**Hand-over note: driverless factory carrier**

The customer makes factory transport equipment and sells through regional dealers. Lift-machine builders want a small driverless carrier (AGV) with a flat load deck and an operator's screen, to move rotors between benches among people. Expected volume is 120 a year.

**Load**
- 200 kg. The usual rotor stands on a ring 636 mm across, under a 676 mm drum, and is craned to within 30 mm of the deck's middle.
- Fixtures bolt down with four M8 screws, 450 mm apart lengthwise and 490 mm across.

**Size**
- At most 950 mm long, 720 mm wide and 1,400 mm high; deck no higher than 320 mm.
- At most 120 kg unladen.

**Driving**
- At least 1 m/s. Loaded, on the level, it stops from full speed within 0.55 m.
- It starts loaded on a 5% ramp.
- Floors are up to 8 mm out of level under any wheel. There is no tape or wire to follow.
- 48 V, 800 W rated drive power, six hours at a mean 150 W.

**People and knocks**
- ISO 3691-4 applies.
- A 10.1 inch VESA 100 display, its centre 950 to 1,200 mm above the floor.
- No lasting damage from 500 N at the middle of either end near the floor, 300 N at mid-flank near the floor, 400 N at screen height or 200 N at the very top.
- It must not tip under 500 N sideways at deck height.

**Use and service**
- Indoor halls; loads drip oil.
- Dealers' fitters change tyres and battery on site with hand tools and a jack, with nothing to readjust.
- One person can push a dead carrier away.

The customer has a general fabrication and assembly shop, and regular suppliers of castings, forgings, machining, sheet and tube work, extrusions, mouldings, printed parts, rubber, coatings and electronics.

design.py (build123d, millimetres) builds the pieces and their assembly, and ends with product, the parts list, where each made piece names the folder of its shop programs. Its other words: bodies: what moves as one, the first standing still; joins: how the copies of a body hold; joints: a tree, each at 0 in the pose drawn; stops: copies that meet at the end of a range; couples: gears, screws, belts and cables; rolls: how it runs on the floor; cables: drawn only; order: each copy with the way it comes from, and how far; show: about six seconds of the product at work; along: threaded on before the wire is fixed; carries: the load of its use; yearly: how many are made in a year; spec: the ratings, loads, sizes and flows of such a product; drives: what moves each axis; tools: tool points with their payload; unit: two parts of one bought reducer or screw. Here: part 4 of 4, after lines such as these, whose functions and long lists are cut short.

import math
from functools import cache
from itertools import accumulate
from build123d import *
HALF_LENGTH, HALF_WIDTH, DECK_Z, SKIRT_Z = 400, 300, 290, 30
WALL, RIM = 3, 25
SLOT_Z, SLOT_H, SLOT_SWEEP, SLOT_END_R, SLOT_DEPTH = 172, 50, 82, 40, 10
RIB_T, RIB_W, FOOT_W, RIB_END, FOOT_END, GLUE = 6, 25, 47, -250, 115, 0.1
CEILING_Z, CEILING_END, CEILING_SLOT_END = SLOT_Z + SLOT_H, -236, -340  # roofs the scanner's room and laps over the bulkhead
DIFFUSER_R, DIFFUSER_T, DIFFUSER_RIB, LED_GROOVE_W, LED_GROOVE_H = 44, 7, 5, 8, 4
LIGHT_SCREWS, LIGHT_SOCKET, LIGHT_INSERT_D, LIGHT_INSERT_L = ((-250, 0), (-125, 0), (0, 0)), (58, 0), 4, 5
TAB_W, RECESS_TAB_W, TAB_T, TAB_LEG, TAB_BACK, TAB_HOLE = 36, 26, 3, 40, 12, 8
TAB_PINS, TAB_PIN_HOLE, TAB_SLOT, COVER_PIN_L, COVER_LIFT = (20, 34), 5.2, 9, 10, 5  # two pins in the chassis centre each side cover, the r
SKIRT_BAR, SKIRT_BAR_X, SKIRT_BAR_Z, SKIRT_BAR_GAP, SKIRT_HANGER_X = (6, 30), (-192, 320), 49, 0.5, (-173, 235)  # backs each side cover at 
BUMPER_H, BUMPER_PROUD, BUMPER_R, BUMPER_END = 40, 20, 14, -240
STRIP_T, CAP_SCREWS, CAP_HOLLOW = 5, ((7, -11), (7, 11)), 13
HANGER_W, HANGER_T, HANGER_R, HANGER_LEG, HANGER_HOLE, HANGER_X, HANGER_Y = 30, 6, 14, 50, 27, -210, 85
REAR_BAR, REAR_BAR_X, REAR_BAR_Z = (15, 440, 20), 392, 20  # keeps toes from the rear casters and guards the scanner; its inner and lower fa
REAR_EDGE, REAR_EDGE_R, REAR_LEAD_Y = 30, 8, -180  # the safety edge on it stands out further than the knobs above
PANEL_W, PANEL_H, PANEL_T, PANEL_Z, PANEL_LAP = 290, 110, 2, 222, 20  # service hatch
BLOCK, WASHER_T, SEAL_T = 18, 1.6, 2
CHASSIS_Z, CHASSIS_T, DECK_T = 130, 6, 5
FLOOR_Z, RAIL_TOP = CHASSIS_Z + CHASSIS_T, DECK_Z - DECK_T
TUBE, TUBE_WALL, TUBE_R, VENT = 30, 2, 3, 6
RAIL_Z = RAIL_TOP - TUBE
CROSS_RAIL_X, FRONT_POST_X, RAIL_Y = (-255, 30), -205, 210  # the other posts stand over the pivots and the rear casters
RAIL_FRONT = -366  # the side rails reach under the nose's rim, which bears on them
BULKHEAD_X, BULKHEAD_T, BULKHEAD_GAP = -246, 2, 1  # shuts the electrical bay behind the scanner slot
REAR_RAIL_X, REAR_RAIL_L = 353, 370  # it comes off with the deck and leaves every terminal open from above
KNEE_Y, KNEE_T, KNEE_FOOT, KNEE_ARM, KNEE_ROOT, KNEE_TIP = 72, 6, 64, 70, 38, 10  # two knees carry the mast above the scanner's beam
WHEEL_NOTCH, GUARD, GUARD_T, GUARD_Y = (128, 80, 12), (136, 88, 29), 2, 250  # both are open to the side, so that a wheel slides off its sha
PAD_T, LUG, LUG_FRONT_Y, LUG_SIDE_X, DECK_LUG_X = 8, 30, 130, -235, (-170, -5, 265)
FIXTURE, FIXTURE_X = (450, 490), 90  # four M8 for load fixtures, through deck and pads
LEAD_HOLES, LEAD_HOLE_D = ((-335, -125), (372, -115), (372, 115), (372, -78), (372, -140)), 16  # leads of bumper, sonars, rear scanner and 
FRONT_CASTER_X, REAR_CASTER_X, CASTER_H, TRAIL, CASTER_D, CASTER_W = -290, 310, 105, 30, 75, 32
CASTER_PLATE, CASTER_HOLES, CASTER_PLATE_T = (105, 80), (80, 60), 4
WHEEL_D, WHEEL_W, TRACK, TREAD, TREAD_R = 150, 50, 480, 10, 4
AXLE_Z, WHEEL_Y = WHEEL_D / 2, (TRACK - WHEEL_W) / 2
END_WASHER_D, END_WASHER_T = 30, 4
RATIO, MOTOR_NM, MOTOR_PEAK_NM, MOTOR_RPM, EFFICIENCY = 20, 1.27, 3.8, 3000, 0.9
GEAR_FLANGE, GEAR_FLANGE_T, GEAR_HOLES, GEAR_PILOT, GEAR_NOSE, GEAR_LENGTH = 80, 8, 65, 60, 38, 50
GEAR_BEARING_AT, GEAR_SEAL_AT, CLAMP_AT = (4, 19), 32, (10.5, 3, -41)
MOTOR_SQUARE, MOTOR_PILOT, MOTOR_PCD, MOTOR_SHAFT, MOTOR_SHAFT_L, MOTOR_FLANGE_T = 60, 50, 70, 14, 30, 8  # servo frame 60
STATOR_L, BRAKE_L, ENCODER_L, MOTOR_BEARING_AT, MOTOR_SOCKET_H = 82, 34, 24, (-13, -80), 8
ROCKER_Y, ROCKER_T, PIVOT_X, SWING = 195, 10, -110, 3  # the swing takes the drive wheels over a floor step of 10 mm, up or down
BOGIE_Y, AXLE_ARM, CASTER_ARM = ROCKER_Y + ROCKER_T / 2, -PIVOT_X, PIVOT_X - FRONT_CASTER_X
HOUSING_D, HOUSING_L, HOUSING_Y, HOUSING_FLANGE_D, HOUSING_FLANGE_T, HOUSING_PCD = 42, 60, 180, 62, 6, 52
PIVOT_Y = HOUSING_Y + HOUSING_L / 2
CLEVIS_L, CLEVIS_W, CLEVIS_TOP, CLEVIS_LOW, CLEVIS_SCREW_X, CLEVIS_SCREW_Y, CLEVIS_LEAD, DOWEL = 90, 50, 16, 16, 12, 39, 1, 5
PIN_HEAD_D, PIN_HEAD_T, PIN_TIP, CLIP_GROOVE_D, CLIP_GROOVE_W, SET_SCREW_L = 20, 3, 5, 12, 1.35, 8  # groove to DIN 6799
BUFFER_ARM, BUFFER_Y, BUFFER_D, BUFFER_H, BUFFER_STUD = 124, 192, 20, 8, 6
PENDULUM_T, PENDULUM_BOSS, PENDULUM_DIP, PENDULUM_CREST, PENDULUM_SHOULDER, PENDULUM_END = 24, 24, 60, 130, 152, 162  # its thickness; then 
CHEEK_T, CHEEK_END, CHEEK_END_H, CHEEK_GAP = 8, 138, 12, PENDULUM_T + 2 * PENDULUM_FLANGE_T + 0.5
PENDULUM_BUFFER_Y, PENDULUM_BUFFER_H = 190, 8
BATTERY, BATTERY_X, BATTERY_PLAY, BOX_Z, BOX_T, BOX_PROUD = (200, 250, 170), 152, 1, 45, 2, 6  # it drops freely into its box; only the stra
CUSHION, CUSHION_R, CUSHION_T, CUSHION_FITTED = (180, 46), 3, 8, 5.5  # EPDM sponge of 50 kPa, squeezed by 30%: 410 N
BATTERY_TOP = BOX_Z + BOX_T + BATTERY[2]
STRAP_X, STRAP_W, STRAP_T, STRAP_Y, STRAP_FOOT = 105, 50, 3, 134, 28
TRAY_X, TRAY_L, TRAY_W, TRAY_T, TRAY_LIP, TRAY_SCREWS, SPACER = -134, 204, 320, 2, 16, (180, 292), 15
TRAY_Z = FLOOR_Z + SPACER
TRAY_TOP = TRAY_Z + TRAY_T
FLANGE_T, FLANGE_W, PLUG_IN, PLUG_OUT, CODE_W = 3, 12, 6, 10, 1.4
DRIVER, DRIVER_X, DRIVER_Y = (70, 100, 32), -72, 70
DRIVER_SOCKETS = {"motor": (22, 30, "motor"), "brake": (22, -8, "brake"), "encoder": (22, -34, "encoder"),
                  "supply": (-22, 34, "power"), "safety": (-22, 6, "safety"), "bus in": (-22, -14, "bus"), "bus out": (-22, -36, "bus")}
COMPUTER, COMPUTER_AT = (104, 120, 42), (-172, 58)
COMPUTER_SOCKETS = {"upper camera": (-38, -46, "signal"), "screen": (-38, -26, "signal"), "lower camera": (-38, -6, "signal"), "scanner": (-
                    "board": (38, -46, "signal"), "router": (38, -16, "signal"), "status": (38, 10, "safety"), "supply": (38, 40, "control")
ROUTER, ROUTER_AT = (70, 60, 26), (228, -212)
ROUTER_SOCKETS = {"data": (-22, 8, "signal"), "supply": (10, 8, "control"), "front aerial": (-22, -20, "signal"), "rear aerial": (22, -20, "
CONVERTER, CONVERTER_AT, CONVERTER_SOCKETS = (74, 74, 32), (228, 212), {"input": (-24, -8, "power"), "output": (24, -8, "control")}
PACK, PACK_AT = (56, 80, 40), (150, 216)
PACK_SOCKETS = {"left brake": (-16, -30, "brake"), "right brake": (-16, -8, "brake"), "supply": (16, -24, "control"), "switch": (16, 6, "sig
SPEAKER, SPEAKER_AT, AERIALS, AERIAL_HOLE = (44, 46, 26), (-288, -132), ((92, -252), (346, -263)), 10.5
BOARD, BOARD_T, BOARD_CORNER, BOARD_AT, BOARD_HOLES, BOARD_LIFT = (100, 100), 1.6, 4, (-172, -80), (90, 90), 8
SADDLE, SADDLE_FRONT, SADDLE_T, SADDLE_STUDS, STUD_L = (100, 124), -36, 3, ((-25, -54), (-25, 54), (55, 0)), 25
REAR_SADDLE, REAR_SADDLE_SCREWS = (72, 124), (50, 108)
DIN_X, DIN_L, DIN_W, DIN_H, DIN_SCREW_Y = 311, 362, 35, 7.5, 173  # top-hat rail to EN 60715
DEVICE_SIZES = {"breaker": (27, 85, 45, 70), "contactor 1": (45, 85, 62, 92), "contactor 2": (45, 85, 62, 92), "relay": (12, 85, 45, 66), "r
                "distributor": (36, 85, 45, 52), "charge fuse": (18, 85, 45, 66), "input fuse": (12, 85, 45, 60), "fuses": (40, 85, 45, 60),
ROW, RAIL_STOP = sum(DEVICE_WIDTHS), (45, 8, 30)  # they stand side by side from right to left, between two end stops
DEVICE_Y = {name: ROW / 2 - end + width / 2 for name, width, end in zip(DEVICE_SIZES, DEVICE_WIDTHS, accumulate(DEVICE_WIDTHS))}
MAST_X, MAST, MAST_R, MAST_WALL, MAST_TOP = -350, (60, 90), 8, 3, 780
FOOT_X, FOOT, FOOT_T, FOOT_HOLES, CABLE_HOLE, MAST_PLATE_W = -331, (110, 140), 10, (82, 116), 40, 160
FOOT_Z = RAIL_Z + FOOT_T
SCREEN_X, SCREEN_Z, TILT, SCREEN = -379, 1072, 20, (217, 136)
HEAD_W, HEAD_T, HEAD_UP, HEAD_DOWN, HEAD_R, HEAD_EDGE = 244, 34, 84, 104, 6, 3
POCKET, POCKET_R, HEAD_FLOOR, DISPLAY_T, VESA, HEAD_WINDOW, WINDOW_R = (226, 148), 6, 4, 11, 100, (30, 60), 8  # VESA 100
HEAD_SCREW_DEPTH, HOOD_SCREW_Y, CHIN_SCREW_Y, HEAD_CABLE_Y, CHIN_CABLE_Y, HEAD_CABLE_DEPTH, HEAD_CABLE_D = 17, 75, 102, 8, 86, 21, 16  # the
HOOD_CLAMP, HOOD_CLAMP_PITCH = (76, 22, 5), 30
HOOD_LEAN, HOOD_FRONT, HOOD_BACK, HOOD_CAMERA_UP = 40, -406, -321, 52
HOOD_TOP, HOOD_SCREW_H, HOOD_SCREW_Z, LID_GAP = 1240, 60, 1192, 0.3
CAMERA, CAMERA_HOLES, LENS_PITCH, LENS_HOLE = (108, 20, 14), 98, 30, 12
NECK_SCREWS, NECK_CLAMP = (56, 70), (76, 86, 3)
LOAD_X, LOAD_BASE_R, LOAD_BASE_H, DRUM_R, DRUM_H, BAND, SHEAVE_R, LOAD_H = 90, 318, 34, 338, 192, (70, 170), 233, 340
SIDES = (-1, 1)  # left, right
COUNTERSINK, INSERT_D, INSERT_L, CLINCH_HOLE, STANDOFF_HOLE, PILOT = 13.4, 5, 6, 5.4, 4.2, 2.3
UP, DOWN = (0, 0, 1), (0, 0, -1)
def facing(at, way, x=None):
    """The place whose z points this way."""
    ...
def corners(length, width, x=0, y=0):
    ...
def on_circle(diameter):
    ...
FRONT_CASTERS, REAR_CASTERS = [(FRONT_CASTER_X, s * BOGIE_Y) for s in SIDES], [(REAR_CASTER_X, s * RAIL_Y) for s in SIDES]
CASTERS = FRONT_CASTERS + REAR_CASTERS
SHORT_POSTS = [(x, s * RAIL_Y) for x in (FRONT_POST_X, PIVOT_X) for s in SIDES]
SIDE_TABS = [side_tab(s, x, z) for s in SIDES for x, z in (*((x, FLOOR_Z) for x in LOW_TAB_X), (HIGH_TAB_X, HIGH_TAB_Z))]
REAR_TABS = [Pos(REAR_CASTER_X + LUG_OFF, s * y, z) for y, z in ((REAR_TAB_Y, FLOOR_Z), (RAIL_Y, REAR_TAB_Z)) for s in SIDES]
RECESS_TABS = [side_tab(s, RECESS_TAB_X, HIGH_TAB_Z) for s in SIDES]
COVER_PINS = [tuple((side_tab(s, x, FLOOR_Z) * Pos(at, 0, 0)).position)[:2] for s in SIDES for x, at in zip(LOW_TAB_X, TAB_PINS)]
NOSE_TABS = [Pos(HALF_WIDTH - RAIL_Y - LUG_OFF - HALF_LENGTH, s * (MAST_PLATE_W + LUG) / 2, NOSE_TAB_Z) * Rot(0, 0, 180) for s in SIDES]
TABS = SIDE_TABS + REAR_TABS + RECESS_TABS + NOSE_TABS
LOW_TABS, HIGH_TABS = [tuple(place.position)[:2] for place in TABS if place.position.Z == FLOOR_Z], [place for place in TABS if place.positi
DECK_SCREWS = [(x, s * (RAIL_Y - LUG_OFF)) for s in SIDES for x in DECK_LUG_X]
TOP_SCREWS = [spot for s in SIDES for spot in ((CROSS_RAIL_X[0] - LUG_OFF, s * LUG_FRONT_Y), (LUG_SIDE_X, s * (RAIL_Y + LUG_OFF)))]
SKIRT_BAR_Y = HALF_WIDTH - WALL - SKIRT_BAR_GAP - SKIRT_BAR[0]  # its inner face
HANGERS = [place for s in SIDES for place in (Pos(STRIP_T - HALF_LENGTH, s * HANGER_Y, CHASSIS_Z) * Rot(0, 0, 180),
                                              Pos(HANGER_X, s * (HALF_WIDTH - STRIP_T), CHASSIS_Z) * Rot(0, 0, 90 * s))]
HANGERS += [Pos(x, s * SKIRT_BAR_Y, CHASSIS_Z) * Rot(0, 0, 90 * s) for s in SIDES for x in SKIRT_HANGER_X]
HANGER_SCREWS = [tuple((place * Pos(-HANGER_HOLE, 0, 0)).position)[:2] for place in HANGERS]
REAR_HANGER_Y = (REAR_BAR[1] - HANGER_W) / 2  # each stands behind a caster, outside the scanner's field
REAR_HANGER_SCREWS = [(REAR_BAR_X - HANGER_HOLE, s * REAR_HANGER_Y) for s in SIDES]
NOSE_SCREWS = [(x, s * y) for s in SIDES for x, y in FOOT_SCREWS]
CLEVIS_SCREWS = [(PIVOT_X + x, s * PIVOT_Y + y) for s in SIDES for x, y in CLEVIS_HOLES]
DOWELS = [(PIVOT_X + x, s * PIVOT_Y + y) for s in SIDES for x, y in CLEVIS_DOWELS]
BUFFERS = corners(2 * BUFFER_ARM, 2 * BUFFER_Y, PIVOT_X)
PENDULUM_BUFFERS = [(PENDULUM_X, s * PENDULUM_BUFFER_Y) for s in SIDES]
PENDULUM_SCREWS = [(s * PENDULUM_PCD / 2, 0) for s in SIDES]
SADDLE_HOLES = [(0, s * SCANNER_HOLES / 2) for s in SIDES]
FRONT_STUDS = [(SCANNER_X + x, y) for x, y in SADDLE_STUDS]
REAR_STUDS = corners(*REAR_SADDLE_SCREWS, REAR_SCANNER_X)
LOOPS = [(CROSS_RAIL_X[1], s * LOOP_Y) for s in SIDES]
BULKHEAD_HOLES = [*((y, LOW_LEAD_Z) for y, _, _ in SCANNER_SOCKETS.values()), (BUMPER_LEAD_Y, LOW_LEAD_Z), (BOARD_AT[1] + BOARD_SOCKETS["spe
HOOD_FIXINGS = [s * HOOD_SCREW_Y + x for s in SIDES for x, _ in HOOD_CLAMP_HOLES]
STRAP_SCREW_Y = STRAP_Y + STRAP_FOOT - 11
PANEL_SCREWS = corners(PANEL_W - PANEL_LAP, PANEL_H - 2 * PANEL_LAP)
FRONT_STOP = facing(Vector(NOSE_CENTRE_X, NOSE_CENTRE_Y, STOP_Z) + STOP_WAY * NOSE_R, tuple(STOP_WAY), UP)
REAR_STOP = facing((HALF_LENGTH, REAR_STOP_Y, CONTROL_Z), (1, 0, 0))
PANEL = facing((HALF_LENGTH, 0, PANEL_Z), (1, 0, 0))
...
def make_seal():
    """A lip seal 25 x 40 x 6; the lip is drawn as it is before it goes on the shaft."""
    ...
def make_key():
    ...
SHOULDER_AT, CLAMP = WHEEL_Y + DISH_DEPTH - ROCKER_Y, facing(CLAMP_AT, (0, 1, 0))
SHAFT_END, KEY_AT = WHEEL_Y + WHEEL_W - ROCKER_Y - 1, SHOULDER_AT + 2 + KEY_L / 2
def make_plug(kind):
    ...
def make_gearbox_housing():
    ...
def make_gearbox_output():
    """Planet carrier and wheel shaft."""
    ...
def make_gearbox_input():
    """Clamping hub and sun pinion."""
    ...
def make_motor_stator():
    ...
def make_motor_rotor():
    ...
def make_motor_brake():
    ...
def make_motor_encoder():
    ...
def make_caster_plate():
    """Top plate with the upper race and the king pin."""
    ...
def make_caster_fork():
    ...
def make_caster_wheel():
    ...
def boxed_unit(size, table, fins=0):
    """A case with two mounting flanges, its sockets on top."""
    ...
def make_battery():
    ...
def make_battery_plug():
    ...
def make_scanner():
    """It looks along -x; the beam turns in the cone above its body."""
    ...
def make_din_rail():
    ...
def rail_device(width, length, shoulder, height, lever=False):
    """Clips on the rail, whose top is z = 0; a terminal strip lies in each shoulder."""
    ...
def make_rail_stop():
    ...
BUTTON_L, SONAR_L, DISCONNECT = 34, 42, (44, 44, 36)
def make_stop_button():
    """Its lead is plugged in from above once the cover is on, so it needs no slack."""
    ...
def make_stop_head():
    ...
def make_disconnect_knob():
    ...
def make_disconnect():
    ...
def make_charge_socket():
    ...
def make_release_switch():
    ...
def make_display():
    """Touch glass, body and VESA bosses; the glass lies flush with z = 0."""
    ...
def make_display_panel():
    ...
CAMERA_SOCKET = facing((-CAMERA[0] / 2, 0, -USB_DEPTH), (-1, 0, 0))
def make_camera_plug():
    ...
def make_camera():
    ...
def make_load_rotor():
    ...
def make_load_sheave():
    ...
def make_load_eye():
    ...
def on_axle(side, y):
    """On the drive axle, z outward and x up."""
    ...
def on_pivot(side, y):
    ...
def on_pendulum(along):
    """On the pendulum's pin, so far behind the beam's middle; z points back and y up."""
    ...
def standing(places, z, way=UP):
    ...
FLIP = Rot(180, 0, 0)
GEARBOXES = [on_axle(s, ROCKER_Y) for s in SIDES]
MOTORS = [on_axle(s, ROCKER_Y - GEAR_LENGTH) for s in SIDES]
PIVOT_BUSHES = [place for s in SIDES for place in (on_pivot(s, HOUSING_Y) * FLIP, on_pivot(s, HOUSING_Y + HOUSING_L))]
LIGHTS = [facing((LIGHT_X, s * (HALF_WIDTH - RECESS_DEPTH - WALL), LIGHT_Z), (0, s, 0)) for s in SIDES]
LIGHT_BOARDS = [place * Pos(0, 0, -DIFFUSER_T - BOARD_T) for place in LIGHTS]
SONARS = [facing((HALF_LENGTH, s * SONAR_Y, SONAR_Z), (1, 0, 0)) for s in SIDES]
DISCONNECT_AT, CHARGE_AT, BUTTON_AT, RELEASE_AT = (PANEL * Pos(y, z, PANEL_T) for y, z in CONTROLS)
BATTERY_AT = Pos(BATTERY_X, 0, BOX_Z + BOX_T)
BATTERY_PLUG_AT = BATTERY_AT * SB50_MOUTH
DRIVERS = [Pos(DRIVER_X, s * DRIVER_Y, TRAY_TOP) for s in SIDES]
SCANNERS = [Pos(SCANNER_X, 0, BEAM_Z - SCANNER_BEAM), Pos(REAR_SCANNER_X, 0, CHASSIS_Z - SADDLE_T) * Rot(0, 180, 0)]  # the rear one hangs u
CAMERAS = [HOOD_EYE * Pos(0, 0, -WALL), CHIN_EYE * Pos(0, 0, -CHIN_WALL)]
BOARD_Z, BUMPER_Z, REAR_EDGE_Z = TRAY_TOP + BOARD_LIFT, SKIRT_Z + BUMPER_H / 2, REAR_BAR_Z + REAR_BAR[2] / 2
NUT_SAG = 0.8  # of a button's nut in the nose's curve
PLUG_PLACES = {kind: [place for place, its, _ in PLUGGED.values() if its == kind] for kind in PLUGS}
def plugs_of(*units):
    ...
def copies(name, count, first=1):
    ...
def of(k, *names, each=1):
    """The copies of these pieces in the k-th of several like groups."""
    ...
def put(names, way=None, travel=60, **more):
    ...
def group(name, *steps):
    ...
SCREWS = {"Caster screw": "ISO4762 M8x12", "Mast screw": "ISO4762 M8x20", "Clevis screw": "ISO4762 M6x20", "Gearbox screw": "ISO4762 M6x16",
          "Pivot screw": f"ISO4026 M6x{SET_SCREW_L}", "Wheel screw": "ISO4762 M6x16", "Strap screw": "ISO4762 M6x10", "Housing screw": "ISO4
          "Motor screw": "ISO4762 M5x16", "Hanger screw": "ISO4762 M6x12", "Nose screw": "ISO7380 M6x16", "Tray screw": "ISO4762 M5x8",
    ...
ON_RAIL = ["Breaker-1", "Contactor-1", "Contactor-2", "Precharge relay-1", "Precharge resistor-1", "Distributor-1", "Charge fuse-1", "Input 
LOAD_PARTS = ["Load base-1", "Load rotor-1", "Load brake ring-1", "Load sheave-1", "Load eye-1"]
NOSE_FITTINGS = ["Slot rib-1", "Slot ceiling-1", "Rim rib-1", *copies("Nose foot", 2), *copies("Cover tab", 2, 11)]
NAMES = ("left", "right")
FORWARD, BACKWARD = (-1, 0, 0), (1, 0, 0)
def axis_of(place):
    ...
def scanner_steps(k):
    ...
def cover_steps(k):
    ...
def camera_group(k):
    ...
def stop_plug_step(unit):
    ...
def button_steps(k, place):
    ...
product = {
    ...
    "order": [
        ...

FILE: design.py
        group("switchgear", put("DIN rail-1"), *(put(name, (0, -1, 0), DIN_L) for name in ON_RAIL), *(put(of(k, "Rail stop"), (0, s, 0), 40) for k, s in enumerate(SIDES))),
        put("@switchgear", UP, 170), put(copies("Rail screw", 2), UP, 170),
        group("router", put("Router-1"), put(plugs_of("router"), UP, 20)), put("@router", (0, -1, 0), 140), put("Speaker-1", path=[[0, 0, 5], [-140, 0, 0]]),
        group("converter", put("Converter-1"), put(plugs_of("converter"), UP, 20)), put("@converter", (0, 1, 0), 140),
        group("pack", put("Release pack-1"), put(plugs_of("pack"), UP, 20)), put("@pack", (0, 1, 0), 140),
        put(copies("Unit screw", 8, 7), UP, 170), put(copies("Aerial", 2), UP, 170), put(copies("Aerial nut", 2), DOWN, 14),
        put(copies("Saddle stud", 3), DOWN, 30), put(copies("Saddle nut", 3), DOWN, 25), group("scanner", *scanner_steps(0)), put("@scanner", DOWN, 120), put(copies("Saddle nut", 3, 4), DOWN, 25),
        put(plugs_of("scanner"), path=[[20, 0, 0], [0, 0, 80], [45, 0, 0], [0, 0, 80]]), put(plugs_of("left driver", "right driver", "computer"), UP, 120),
        group("rear scanner", *scanner_steps(1), put(plugs_of("rear scanner"), FORWARD, 20)), put("@rear scanner", path=[[0, 0, -5], [20, 0, 0], [0, 0, -120]]),
        put(copies("Saddle screw", len(REAR_STUDS)), DOWN, 110),
        group("bumper", put("Bumper strip-1"), put(copies("Bumper hanger", 4), UP), put("Lead bush-1", BACKWARD, 10), group("edge", put("Bumper-1"), put("Tape switch-1", DOWN, 40)), put("@edge", FORWARD, 200),
              *(step for k, s in enumerate(SIDES) for step in (put(of(k, "Bumper cap"), (0, s, 0), 20), put(of(k, "Cap screw", each=2), (0, -s, 0), 20)))),
        put("@bumper", DOWN, 140), put(copies("Hanger screw", 4), DOWN, 30),
        group("rear guard", put("Rear bar-1"), put(copies("Rear hanger", 2), FORWARD, 20), put("Lead bush-2", FORWARD, 10), put("Rear edge-1", BACKWARD, 20)),
        put("@rear guard", BACKWARD, 80), put(copies("Hanger screw", 2, 9), UP, 170),
        group("neck front", put("Neck front-1"), put(copies("Clinch nut", 4, 7), axis_of(HEAD * FLIP), 10)),
        group("mast", put("Mast foot-1"), put("Mast-1", UP), put("Neck-1", UP), put("@neck front", FORWARD, 90)), put("@mast", UP), put(copies("Mast screw", 4), UP, 30),
        group("hood", put("Hood-1"), put(copies("Insert block", 4, 5), BACKWARD, 20), put(copies("Insert", 4, 5), BACKWARD, 15),
              camera_group(0), put("@camera 1", path=[[6 * v for v in axis_of(HOOD_EYE * FLIP)], [80, 0, 0]]), put(copies("Camera screw", 2), axis_of(HOOD_EYE), 20)),
        group("chin", put("Camera housing-1"), put(copies("Insert", 2, 13), SLOPE, 15),
              camera_group(1), put("@camera 2", path=[[2.5 * v for v in axis_of(CHIN_EYE * FLIP)], [55 * v for v in CHIN_EYE.y_axis.direction]]), put(copies("Camera screw", 2, 3), axis_of(CHIN_EYE), 20)),
        group("screen", put("Screen housing-1"), put(copies("Insert", 4, 9), SLOPE, 15), put("@chin", [-v for v in SLOPE], 30), put(copies("Chin screw", 2), SLOPE, 210),
              put("@hood", SLOPE, 30), put(copies("Hood clamp", 2), axis_of(HEAD * FLIP), 40), put(copies("Hood screw", 4), SLOPE, 16), put("Hood lid-1", BACKWARD, 20), put(copies("Lid screw", 4), BACKWARD, 20)),
        put("@screen", FORWARD, 100), put("Neck clamp-1", axis_of(HEAD)), put(copies("Neck screw", 4), axis_of(HEAD)),
        group("display", put(["Display-1", "Display panel-1"]), put(plugs_of("display"), axis_of(HEAD * FLIP), 20)), put("@display", axis_of(HEAD)), put(copies("Display screw", 4), axis_of(HEAD * FLIP)),
        put("Battery-1", UP, 260), group("strap", put("Battery strap-1"), put("Battery pad-1", DOWN, 100)), put("@strap", UP, 170), put(copies("Strap screw", 2), UP, 30),
        put("Battery plug-1", (0, 1, 0), 25), put(plugs_of("battery"), UP, 20),
        group("nose", put("Nose-1"), put(NOSE_FITTINGS, BACKWARD, 210), *button_steps(0, FRONT_STOP)),
        put("@nose", FORWARD, 220), put(copies("Cover washer", 6, 13), UP, 170), put(copies("Nose screw", 4) + copies("Cover screw", 2, 13), UP, 170),
        put(copies("Blind grommet", len(NOSE_SCREWS)), UP, 80), stop_plug_step("front stop"),
        *cover_steps(0), *cover_steps(1),
        group("rear", put("Rear cover-1"), put(copies("Cover tab", 4, 7) + copies("Insert block", 4), FORWARD, 80), put(copies("Insert", 4), FORWARD, 80), *button_steps(1, REAR_STOP),
              put(copies("Sonar", 2), BACKWARD), put(copies("Sonar nut", 2), FORWARD, 80)),
        put("@rear", BACKWARD, 100), put(copies("Cover washer", 4, 7), UP, 170), put(copies("Cover screw", 4, 7), UP, 170), stop_plug_step("rear stop"),
        group("panel", put("Service panel-1"), put(["Push button-1", "Release switch-1", "Charge socket-1", "Disconnect knob-1"], BACKWARD), put([*copies("Button nut", 3, 3), "Disconnect-1"], FORWARD)),
        put("@panel", BACKWARD), put(copies("Panel screw", 4), BACKWARD, 20),
        group("deck", put("Deck-1"), put([*copies("Deck pad", 4), "Rear rail-1"], DOWN, 20), put("Deck seal-1", UP, 20)),
        group("top panel", put("Top panel-1"), put("Panel seal-1", UP, 20)), put("@top panel", UP, 30), put("@deck", UP, 50), put(copies("Deck screw", 10), UP, 20),
        put(LOAD_PARTS, UP, 100),
    ],
    "show": [
        {"light": True, "seconds": 0.5},
        {"move": {"roll": 700}, "seconds": 2},
        {"move": {f"swivel {n}": 180 for n in range(1, 5)}, "seconds": 0.8},
        {"move": {"roll": 0}, "seconds": 3.6},
    ],
    "spec": {
        "size": [None, 2 * (HALF_WIDTH + BUMPER_PROUD), HOOD_TOP],
        "grams": 100000,
        "volts": 48, "watts": 800, "run_hours": 6,  # watts: both motors at their rating; hours: at the mean of 150 W
        "mates": [["Display-1", "VESA 100"]],
        "loads": [{"on": "Bumper strip-1", "newtons": 500, "way": [1, 0, 0], "at": [-HALF_LENGTH, 0, BUMPER_Z]},
                  {"on": "Rear bar-1", "newtons": 500, "way": [-1, 0, 0], "at": [REAR_BAR_X + REAR_BAR[0], 0, REAR_EDGE_Z]},
                  {"on": "Skirt bar-1", "newtons": 300, "way": [0, 1, 0], "at": [sum(SKIRT_HANGER_X) / 2, -SKIRT_BAR_Y - SKIRT_BAR[0], SKIRT_BAR_Z]},
                  {"on": "Neck-1", "newtons": 400, "way": [-1, 0, 0], "at": [NECK_BACK, 0, SCREEN_Z]},
                  {"on": "Hood-1", "newtons": 200, "way": [1, 0, 0], "at": [HOOD_FRONT, 0, HOOD_TOP - 15]},
                  {"on": "Deck-1", "newtons": 500, "way": [0, 1, 0], "at": [0, 0, DECK_Z]},
                  *({"joint": f"{side} wheel", "newton_metres": round(MOTOR_PEAK_NM * RATIO * EFFICIENCY)} for side in NAMES)],
    },
}

if __name__ == "__main__":
    fastener = {name: screw(size) for name, size in SCREWS.items()}
    insert, button_nut, saddle_nut = ring(INSERT_D, 4, INSERT_L, -INSERT_L), ring(29, 22, 5), nut(5, 8, 4.7)
    corner_post, short_post, side_rail, cross_rail = make_corner_post(), make_short_post(), make_side_rail(), make_cross_rail()
    pad, lug, tab, guard, hanger, spacer = make_caster_pad(), make_lug(), make_cover_tab(), make_wheel_guard(), make_bumper_hanger(), make_spacer()
    caster_plate, caster_fork, caster_wheel = make_caster_plate(), make_caster_fork(), make_caster_wheel()
    foot, cap, diffuser, light_board, block = make_nose_foot(), make_bumper_cap(), make_diffuser(), make_light_board(), make_insert_block()
    driver, camera, clinch_nut, grommet, bush = boxed_unit(DRIVER, DRIVER_SOCKETS, 4), make_camera(), make_clinch_nut(), make_grommet(), make_pivot_bush()
    on_rail = {name: Pos(DIN_X, DEVICE_Y[name], FLOOR_Z + DIN_H) * rail_device(*size, name == "breaker") for name, size in DEVICE_SIZES.items()}
    nose_at, load_at, turn = Pos(-HALF_LENGTH, 0, 0), Pos(LOAD_X, 0, DECK_Z), Rot(0, 0, 90)
    rail_middle, scanner = RAIL_Z + TUBE / 2, make_scanner()
    lid_at = facing((HOOD_BACK + LID_GAP, 0, HOOD_SCREW_Z), BACKWARD)
    assembly = Compound(children=[
        Pos(0, 0, CHASSIS_Z) * make_chassis(),  # Chassis-1
        *[at * corner_post for at in standing(REAR_CASTERS, CHASSIS_Z)],  # Corner post
        *[at * short_post for at in standing(SHORT_POSTS, FLOOR_Z)],  # Short post
        *[facing((RAIL_FRONT, s * RAIL_Y, rail_middle), BACKWARD, DOWN) * side_rail for s in SIDES],  # Side rail
        *[facing((x, -CROSS_RAIL_L / 2, rail_middle), (0, 1, 0), DOWN) * cross_rail for x in CROSS_RAIL_X],  # Cross rail
        facing((REAR_RAIL_X, -REAR_RAIL_L / 2, rail_middle), (0, 1, 0)) * make_rear_rail(),  # Rear rail-1
        on_pendulum(-CHEEK_GAP / 2 - CHEEK_T) * make_front_cheek(),  # Front cheek-1
        on_pendulum(CHEEK_GAP / 2) * make_rear_cheek(),  # Rear cheek-1
        on_pendulum(-PENDULUM_T / 2) * make_pendulum_beam(),  # Pendulum beam-1
        *[facing((x, y, CASTER_H + PAD_T * (s < 0)), (0, 0, s)) * pad for s, (x, y) in zip(SIDES, REAR_CASTERS)],  # Caster pad
        *[at * make_pendulum_bush() for at in (on_pendulum(-PENDULUM_T / 2) * FLIP, on_pendulum(PENDULUM_T / 2))],  # Pendulum bush
        on_pendulum(CHEEK_GAP / 2 + CHEEK_T) * make_pendulum_pin(),  # Pendulum pin-1
        *[on_pendulum(CHEEK_GAP / 2 + CHEEK_T + PIN_HEAD_T) * Pos(x, y) * fastener["Pendulum screw"] for x, y in PENDULUM_SCREWS],  # Pendulum screw
        *[at * stepped((BUFFER_D, -PENDULUM_BUFFER_H, 0), (6, 0, BUFFER_STUD)) for at in standing(PENDULUM_BUFFERS, CHASSIS_Z)],  # Pendulum buffer
        Pos(FOOT_X, 0, RAIL_Z) * make_mast_plate(),  # Mast plate-1
        *[facing((BULKHEAD_X, s * KNEE_Y + KNEE_T / 2, FLOOR_Z), (0, -1, 0)) * make_mast_knee() for s in SIDES],  # Mast knee
        facing((BULKHEAD_X, 0, FLOOR_Z), BACKWARD) * make_bulkhead(),  # Bulkhead-1
        *[facing((BULKHEAD_X, y, z), BACKWARD) * make_grommet(BULKHEAD_T) for y, z in BULKHEAD_HOLES],  # Wall grommet
        *[at * lug for at in standing(TOP_SCREWS + DECK_SCREWS, RAIL_TOP - PAD_T) + [place * Pos(0, 0, -PAD_T) for place in HIGH_TABS]],  # Lug
        *[facing((0, s * GUARD_Y, FLOOR_Z + GUARD[2]), DOWN, (-s, 0, 0)) * guard for s in SIDES],  # Wheel guard
        *[at * turn * make_harness_loop() for at in standing(LOOPS, RAIL_Z)],  # Harness loop
        Pos(BATTERY_X, 0, BOX_Z) * make_battery_box(),  # Battery box-1
        *[at * grommet for at in standing(LEAD_HOLES, CHASSIS_Z)],  # Grommet
        Pos(0, 0, FLOOR_Z) * make_motor_flap(),  # Motor flap-1
        *[at * caster_plate for at in standing(CASTERS, CASTER_H)],  # Caster plate
        *[at * caster_fork for at in standing(CASTERS, CASTER_H)],  # Caster fork
        *[facing((x + TRAIL, y, CASTER_D / 2), (0, 1, 0)) * caster_wheel for x, y in CASTERS],  # Caster wheel
        *[at * fastener["Caster screw"] for x, y in CASTERS for at in standing(corners(*CASTER_HOLES, x, y), CASTER_H - CASTER_PLATE_T, DOWN)],  # Caster screw

        *[facing((PIVOT_X, s * BOGIE_Y - ROCKER_T / 2, AXLE_Z), (0, 1, 0), FORWARD) * make_rocker() for s in SIDES],  # Rocker
        *[facing((x, y, CASTER_H), UP, FORWARD) * make_bogie_pad() for x, y in FRONT_CASTERS],  # Bogie pad
        *[on_pivot(s, HOUSING_Y) * make_pivot_housing() for s in SIDES],  # Pivot housing
        *[on_pivot(s, ROCKER_Y + ROCKER_T + HOUSING_FLANGE_T) * Pos(x, y) * fastener["Housing screw"] for s in SIDES for x, y in on_circle(HOUSING_PCD)],  # Housing screw
        *[at * bush for at in PIVOT_BUSHES],  # Pivot bush
        *[on_pivot(s, PIVOT_Y + CLEVIS_L / 2) * make_pivot_pin() for s in SIDES],  # Pivot pin
        *[on_pivot(s, PIVOT_Y + CLEVIS_L / 2 - PIN_GROOVE_AT - CLIP_GROOVE_W) * make_clip() for s in SIDES],  # Pivot clip
        *[Pos(PIVOT_X, s * PIVOT_Y, AXLE_Z) * make_clevis() for s in SIDES],  # Clevis
        *[facing((PIVOT_X, s * PIVOT_Y + CLEVIS_SCREW_Y, AXLE_Z - PIN_D / 2 - SET_SCREW_L), DOWN) * fastener["Pivot screw"] for s in SIDES],  # Pivot screw
        *[at * stepped((DOWEL, 0, DOWEL_L)) for at in standing(DOWELS, CHASSIS_Z - DOWEL_IN)],  # Dowel
        *[at * stepped((DOWEL, 0, COVER_PIN_L)) for at in standing(COVER_PINS, CHASSIS_Z)],  # Cover pin
        *[at * fastener["Clevis screw"] for at in standing(CLEVIS_SCREWS, FLOOR_Z)],  # Clevis screw
        *[at * stepped((BUFFER_D, -BUFFER_H, 0), (6, 0, BUFFER_STUD)) for at in standing(BUFFERS, CHASSIS_Z)],  # Buffer
        *[at * make_gearbox_housing() for at in GEARBOXES],  # Gearbox housing
        *[at * make_gearbox_output() for at in GEARBOXES],  # Gearbox output
        *[at * make_gearbox_input() for at in GEARBOXES],  # Gearbox input
        *[at * Pos(0, 0, z) * ring(47, 25, 12) for at in GEARBOXES for z in GEAR_BEARING_AT],  # Gearbox bearing
        *[at * Pos(0, 0, GEAR_SEAL_AT) * make_seal() for at in GEARBOXES],  # Gearbox seal
        *[at * Pos(x, y, -GEAR_FLANGE_T) * FLIP * fastener["Gearbox screw"] for at in GEARBOXES for x, y in corners(GEAR_HOLES, GEAR_HOLES)],  # Gearbox screw
        *[at * make_motor_stator() for at in MOTORS],  # Motor stator
        *[at * make_motor_rotor() for at in MOTORS],  # Motor rotor
        *[at * Pos(0, 0, z) * ring(32, 15, 9) for at in MOTORS for z in MOTOR_BEARING_AT],  # Motor bearing
        *[at * make_motor_brake() for at in MOTORS],  # Motor brake
        *[at * make_motor_encoder() for at in MOTORS],  # Motor encoder
        *[at * Pos(x, y, -MOTOR_FLANGE_T) * FLIP * fastener["Motor screw"] for at in MOTORS for x, y in on_circle(MOTOR_PCD)],  # Motor screw
        *[at * CLAMP * fastener["Clamp screw"] for at in GEARBOXES],  # Clamp screw
        *[at * Pos(0, 0, KEY_AT) * make_key() for at in GEARBOXES],  # Key
        *[on_axle(s, WHEEL_Y) * make_wheel_hub() for s in SIDES],  # Wheel hub
        *[on_axle(s, WHEEL_Y) * make_tread() for s in SIDES],  # Tread
        *[on_axle(s, WHEEL_Y + WHEEL_W) * make_end_washer() for s in SIDES],  # End washer
        *[on_axle(s, WHEEL_Y + WHEEL_W + END_WASHER_T) * fastener["Wheel screw"] for s in SIDES],  # Wheel screw
        BATTERY_AT * make_battery(),  # Battery-1
        BATTERY_PLUG_AT * make_battery_plug(),  # Battery plug-1
        Pos(STRAP_X, 0, FLOOR_Z) * turn * make_battery_strap(),  # Battery strap-1
        facing((STRAP_X, 0, BATTERY_TOP + CUSHION_FITTED), DOWN, (0, 1, 0)) * make_battery_pad(),  # Battery pad-1
        *[Pos(STRAP_X, s * STRAP_SCREW_Y, FLOOR_Z + STRAP_T) * fastener["Strap screw"] for s in SIDES],  # Strap screw
        *[at * spacer for at in standing(corners(*TRAY_SCREWS, TRAY_X), FLOOR_Z)],  # Spacer
        Pos(TRAY_X, 0, TRAY_Z) * turn * make_tray(),  # Tray-1
        *[at * fastener["Tray screw"] for at in standing(corners(*TRAY_SCREWS, TRAY_X), TRAY_TOP)],  # Tray screw
        *[at * clinch_nut for at in standing(TRAY_NUTS, TRAY_Z, DOWN)],  # Clinch nut
        *[at * ring(STANDOFF_HOLE, 3, TRAY_T + BOARD_LIFT) for at in standing(BOARD_POSTS, TRAY_Z)],  # Standoff
        *[at * driver for at in DRIVERS],  # Servo driver
        Pos(*COMPUTER_AT, TRAY_TOP) * boxed_unit(COMPUTER, COMPUTER_SOCKETS, 9),  # Computer-1
        Pos(*ROUTER_AT, FLOOR_Z) * boxed_unit(ROUTER, ROUTER_SOCKETS),  # Router-1
        Pos(*CONVERTER_AT, FLOOR_Z) * boxed_unit(CONVERTER, CONVERTER_SOCKETS, 5),  # Converter-1
        Pos(*SPEAKER_AT, FLOOR_Z) * boxed_unit(SPEAKER, {}, 4),  # Speaker-1
        Pos(*PACK_AT, FLOOR_Z) * boxed_unit(PACK, PACK_SOCKETS),  # Release pack-1
        *[at * fastener["Unit screw"] for at in standing(TRAY_NUTS, TRAY_TOP + FLANGE_T) + standing(CHASSIS_THREADS[4], FLOOR_Z + FLANGE_T)],  # Unit screw
        Pos(*BOARD_AT, BOARD_Z) * make_interface_board(),  # Interface board-1
        *[at * fastener["Board screw"] for at in standing(BOARD_POSTS, BOARD_Z + BOARD_T)],  # Board screw
        *[at * make_plug("power") for at in PLUG_PLACES["power"]],  # Power plug
        *[at * make_plug("motor") for at in PLUG_PLACES["motor"]],  # Motor plug
        *[at * make_plug("charge") for at in PLUG_PLACES["charge"]],  # Charge plug
        *[at * make_plug("control") for at in PLUG_PLACES["control"]],  # Control plug
        *[at * make_plug("signal") for at in PLUG_PLACES["signal"]],  # Signal plug
        *[at * make_plug("brake") for at in PLUG_PLACES["brake"]],  # Brake plug
        *[at * make_plug("encoder") for at in PLUG_PLACES["encoder"]],  # Encoder plug
        *[at * make_plug("safety") for at in PLUG_PLACES["safety"]],  # Safety plug
        *[at * make_plug("bus") for at in PLUG_PLACES["bus"]],  # Bus plug
        *[at * stepped((10, -16, 0), (18, 0, 16), (10, 16, 90)) for at in standing(AERIALS, FLOOR_Z)],  # Aerial
        *[at * nut(10, 16, 8.4) for at in standing(AERIALS, CHASSIS_Z, DOWN)],  # Aerial nut
        Pos(DIN_X, 0, FLOOR_Z) * make_din_rail(),  # DIN rail-1
        *[Pos(DIN_X, s * DIN_SCREW_Y, FLOOR_Z + 1) * fastener["Rail screw"] for s in SIDES],  # Rail screw
        on_rail["breaker"],  # Breaker-1
        on_rail["contactor 1"],  # Contactor-1
        on_rail["contactor 2"],  # Contactor-2
        on_rail["relay"],  # Precharge relay-1
        on_rail["resistor"],  # Precharge resistor-1
        on_rail["distributor"],  # Distributor-1
        on_rail["charge fuse"],  # Charge fuse-1
        on_rail["input fuse"],  # Input fuse-1
        on_rail["fuses"],  # Fuse block-1
        on_rail["safety"],  # Safety controller-1
        *[Pos(DIN_X, s * (ROW + RAIL_STOP[1]) / 2, FLOOR_Z + DIN_H) * make_rail_stop() for s in SIDES],  # Rail stop
        SCANNERS[0] * Pos(0, 0, -SADDLE_T) * make_scanner_saddle(),  # Scanner saddle-1
        SCANNERS[1] * Pos(0, 0, -SADDLE_T) * make_rear_saddle(),  # Rear saddle-1
        *[at * scanner for at in SCANNERS],  # Scanner
        *[at * Pos(x, y, -SADDLE_T) * FLIP * fastener["Scanner screw"] for at in SCANNERS for x, y in SADDLE_HOLES],  # Scanner screw
        *[at * fastener["Saddle stud"] for at in standing(FRONT_STUDS, FLOOR_Z - STUD_L, DOWN)],  # Saddle stud
        *[SCANNERS[0] * Pos(x, y) * side * saddle_nut for side in (Pos(), Pos(0, 0, -SADDLE_T) * FLIP) for x, y in SADDLE_STUDS],  # Saddle nut
        *[SCANNERS[1] * Pos(x, y) * fastener["Saddle screw"] for x, y in corners(*REAR_SADDLE_SCREWS)],  # Saddle screw
        facing((-HALF_LENGTH, 0, BUMPER_Z), BACKWARD) * make_bumper_strip(),  # Bumper strip-1
        *[at * hanger for at in HANGERS],  # Bumper hanger
        *[facing((SKIRT_BAR_X[0], s * (SKIRT_BAR_Y + SKIRT_BAR[0] / 2), SKIRT_BAR_Z), BACKWARD) * make_skirt_bar() for s in SIDES],  # Skirt bar
        *[at * fastener["Hanger screw"] for at in standing(HANGER_SCREWS, CHASSIS_Z - HANGER_T, DOWN) + standing(REAR_HANGER_SCREWS, FLOOR_Z)],  # Hanger screw
        *[Pos(REAR_BAR_X, s * REAR_HANGER_Y, CHASSIS_Z) * make_rear_hanger() for s in SIDES],  # Rear hanger
        Pos(REAR_BAR_X, 0, REAR_EDGE_Z) * make_rear_bar(),  # Rear bar-1
        Pos(REAR_BAR_X + REAR_BAR[0], 0, REAR_EDGE_Z) * make_rear_edge(),  # Rear edge-1
        facing((STRIP_T - HALF_LENGTH, STRIP_LEAD_Y, BUMPER_Z), BACKWARD) * make_lead_bush(),  # Lead bush-1
        facing((REAR_BAR_X, REAR_LEAD_Y, REAR_EDGE_Z), FORWARD) * make_lead_bush(),  # Lead bush-2
        Pos(0, 0, BUMPER_Z) * make_bumper(),  # Bumper-1
        Pos(0, 0, BUMPER_Z) * make_tape_switch(),  # Tape switch-1
        *[facing((BUMPER_END, s * HALF_WIDTH, BUMPER_Z), (0, 0, s)) * cap for s in SIDES],  # Bumper cap
        *[facing((BUMPER_END + x, s * (HALF_WIDTH - STRIP_T), BUMPER_Z + z), (0, -s, 0)) * fastener["Cap screw"] for s in SIDES for x, z in CAP_SCREWS],  # Cap screw
        nose_at * make_nose(),  # Nose-1
        nose_at * Pos(0, 0, SLOT_Z - RIB_T) * make_slot_rib(),  # Slot rib-1
        nose_at * Pos(0, 0, CEILING_Z) * make_slot_ceiling(),  # Slot ceiling-1
        *[at * make_blind_grommet() for at in standing(NOSE_SCREWS, CEILING_Z)],  # Blind grommet
        nose_at * RIM_UNDERSIDE * Pos(0, 0, -WALL) * make_rim_rib(),  # Rim rib-1
        *[nose_at * facing((0, 0, FLOOR_Z + RIB_T * (s < 0)), (0, 0, s)) * foot for s in SIDES],  # Nose foot
        *[at * fastener["Nose screw"] for at in standing(NOSE_SCREWS, FLOOR_Z + RIB_T + WASHER_T)],  # Nose screw
        facing((0, -HALF_WIDTH, 0), (0, -1, 0)) * make_left_cover(),  # Left cover-1
        facing((0, HALF_WIDTH, 0), (0, 1, 0), FORWARD) * make_right_cover(),  # Right cover-1
        *[at * diffuser for at in LIGHTS],  # Diffuser
        *[at * Pos(x, y, -DIFFUSER_T) * FLIP * ring(LIGHT_INSERT_D, 3, LIGHT_INSERT_L, -LIGHT_INSERT_L) for at in LIGHTS for x, y in LIGHT_SCREWS],  # Light insert
        *[at * light_board for at in LIGHT_BOARDS],  # Light board
        *[at * Pos(x, y) * FLIP * fastener["Light screw"] for at in LIGHT_BOARDS for x, y in LIGHT_SCREWS],  # Light screw
        Pos(HALF_LENGTH, 0, 0) * Rot(0, 0, 180) * make_rear_cover(),  # Rear cover-1
        *[at * tab for at in SIDE_TABS + REAR_TABS + NOSE_TABS],  # Cover tab
        *[at * make_recess_tab() for at in RECESS_TABS],  # Recess tab
        *[at * ring(18, 6.4, WASHER_T) for at in [place * Pos(0, 0, TAB_T) for place in TABS] + standing(NOSE_SCREWS, FLOOR_Z + RIB_T)],  # Cover washer
        *[at * Pos(0, 0, TAB_T + WASHER_T) * fastener["Cover screw"] for at in TABS],  # Cover screw
        *[PANEL * Pos(y, z, -WALL - RIB_T) * block for y, z in PANEL_SCREWS],  # Insert block
        *[PANEL * Pos(y, z, -WALL - RIB_T) * FLIP * insert for y, z in PANEL_SCREWS],  # Insert
        PANEL * make_service_panel(),  # Service panel-1
        *[PANEL * Pos(y, z, PANEL_T) * fastener["Panel screw"] for y, z in PANEL_SCREWS],  # Panel screw
        *[at * make_stop_button() for at in (FRONT_STOP, REAR_STOP)],  # Stop button
        *[at * make_stop_head() for at in (FRONT_STOP, REAR_STOP)],  # Stop head
        BUTTON_AT * stepped((22, -BUTTON_L, 0), (28, 0, 3), (18, 3, 5)),  # Push button-1
        RELEASE_AT * make_release_switch(),  # Release switch-1
        CHARGE_AT * make_charge_socket(),  # Charge socket-1
        *[at * Pos(0, 0, -z) * FLIP * button_nut for at, z in [(FRONT_STOP, WALL + NUT_SAG), (REAR_STOP, WALL), *((at, PANEL_T) for at in (CHARGE_AT, BUTTON_AT, RELEASE_AT))]],  # Button nut
        DISCONNECT_AT * make_disconnect_knob(),  # Disconnect knob-1
        DISCONNECT_AT * Pos(0, 0, -PANEL_T) * make_disconnect(),  # Disconnect-1
        *[at * stepped((18, -SONAR_L, 0), (24, 0, 3)) for at in SONARS],  # Sonar
        *[at * Pos(0, 0, -WALL) * FLIP * nut(18, 24, 5) for at in SONARS],  # Sonar nut
        Pos(0, 0, RAIL_TOP) * make_deck(),  # Deck-1
        Pos(0, 0, RAIL_TOP) * make_deck_seal(),  # Deck seal-1
        *[at * make_deck_pad() for at in standing(corners(*FIXTURE, FIXTURE_X), RAIL_TOP - PAD_T)],  # Deck pad
        Pos(0, 0, RAIL_TOP) * make_top_panel(),  # Top panel-1
        Pos(0, 0, RAIL_TOP) * make_panel_seal(),  # Panel seal-1
        *[at * fastener["Deck screw"] for at in standing(DECK_SCREWS + TOP_SCREWS, DECK_Z)],  # Deck screw
        Pos(FOOT_X, 0, FOOT_Z) * make_mast_foot(),  # Mast foot-1
        Pos(MAST_X, 0, FOOT_Z + FOOT_T) * make_mast(),  # Mast-1
        *[at * fastener["Mast screw"] for at in standing(corners(*FOOT_HOLES, FOOT_X), FOOT_Z + FOOT_T)],  # Mast screw
        make_neck(),  # Neck-1
        make_neck_front(),  # Neck front-1
        *[HEAD * Pos(x, y, -HEAD_T - MAST_WALL) * FLIP * clinch_nut for x, y in corners(*NECK_SCREWS)],  # Clinch nut
        HEAD * Pos(0, 0, HEAD_FLOOR - HEAD_T) * make_neck_clamp(),  # Neck clamp-1
        *[HEAD * Pos(x, y, HEAD_FLOOR - HEAD_T + NECK_CLAMP[2]) * fastener["Neck screw"] for x, y in corners(*NECK_SCREWS)],  # Neck screw
        HEAD * make_screen_housing(),  # Screen housing-1
        HEAD * make_display(),  # Display-1
        HEAD * make_display_panel(),  # Display panel-1
        *[HEAD * Pos(x, y, -HEAD_T) * FLIP * fastener["Display screw"] for x, y in corners(VESA, VESA)],  # Display screw
        make_hood(),  # Hood-1
        *[lid_at * Pos(y, z, -RIB_T) * block for y, z in HOOD_SCREWS],  # Insert block
        *[lid_at * Pos(y, z) * insert for y, z in HOOD_SCREWS],  # Insert
        *[HEAD_TOP * Pos(x, HEAD_SCREW_DEPTH) * insert for x in HOOD_FIXINGS],  # Insert
        *[HEAD_TOP * Pos(s * HOOD_SCREW_Y, HEAD_SCREW_DEPTH, WALL) * make_hood_clamp() for s in SIDES],  # Hood clamp
        *[HEAD_TOP * Pos(x, HEAD_SCREW_DEPTH, WALL + HOOD_CLAMP[2]) * fastener["Hood screw"] for x in HOOD_FIXINGS],  # Hood screw
        lid_at * make_hood_lid(),  # Hood lid-1
        *[lid_at * Pos(y, z, WALL) * fastener["Lid screw"] for y, z in HOOD_SCREWS],  # Lid screw
        make_camera_housing(),  # Camera housing-1
        *[HEAD_BOTTOM * Pos(s * CHIN_SCREW_Y, HEAD_SCREW_DEPTH) * insert for s in SIDES],  # Insert
        *[HEAD_BOTTOM * Pos(s * CHIN_SCREW_Y, HEAD_SCREW_DEPTH, HEAD_DOWN - POCKET[1] / 2) * fastener["Chin screw"] for s in SIDES],  # Chin screw
        *[at * camera for at in CAMERAS],  # Depth camera
        *[at * CAMERA_SOCKET * make_camera_plug() for at in CAMERAS],  # Camera plug
        *[at * Pos(s * CAMERA_HOLES / 2, 0) * fastener["Camera screw"] for at in (HOOD_EYE, CHIN_EYE) for s in SIDES],  # Camera screw
        load_at * ring(2 * LOAD_BASE_R, 2 * LOAD_BASE_R - 130, LOAD_BASE_H),  # Load base-1
        load_at * make_load_rotor(),  # Load rotor-1
        load_at * ring(2 * DRUM_R - 10, 2 * DRUM_R - 40, BAND[1] - BAND[0], BAND[0]),  # Load brake ring-1
        load_at * make_load_sheave(),  # Load sheave-1
        load_at * make_load_eye(),  # Load eye-1
    ])
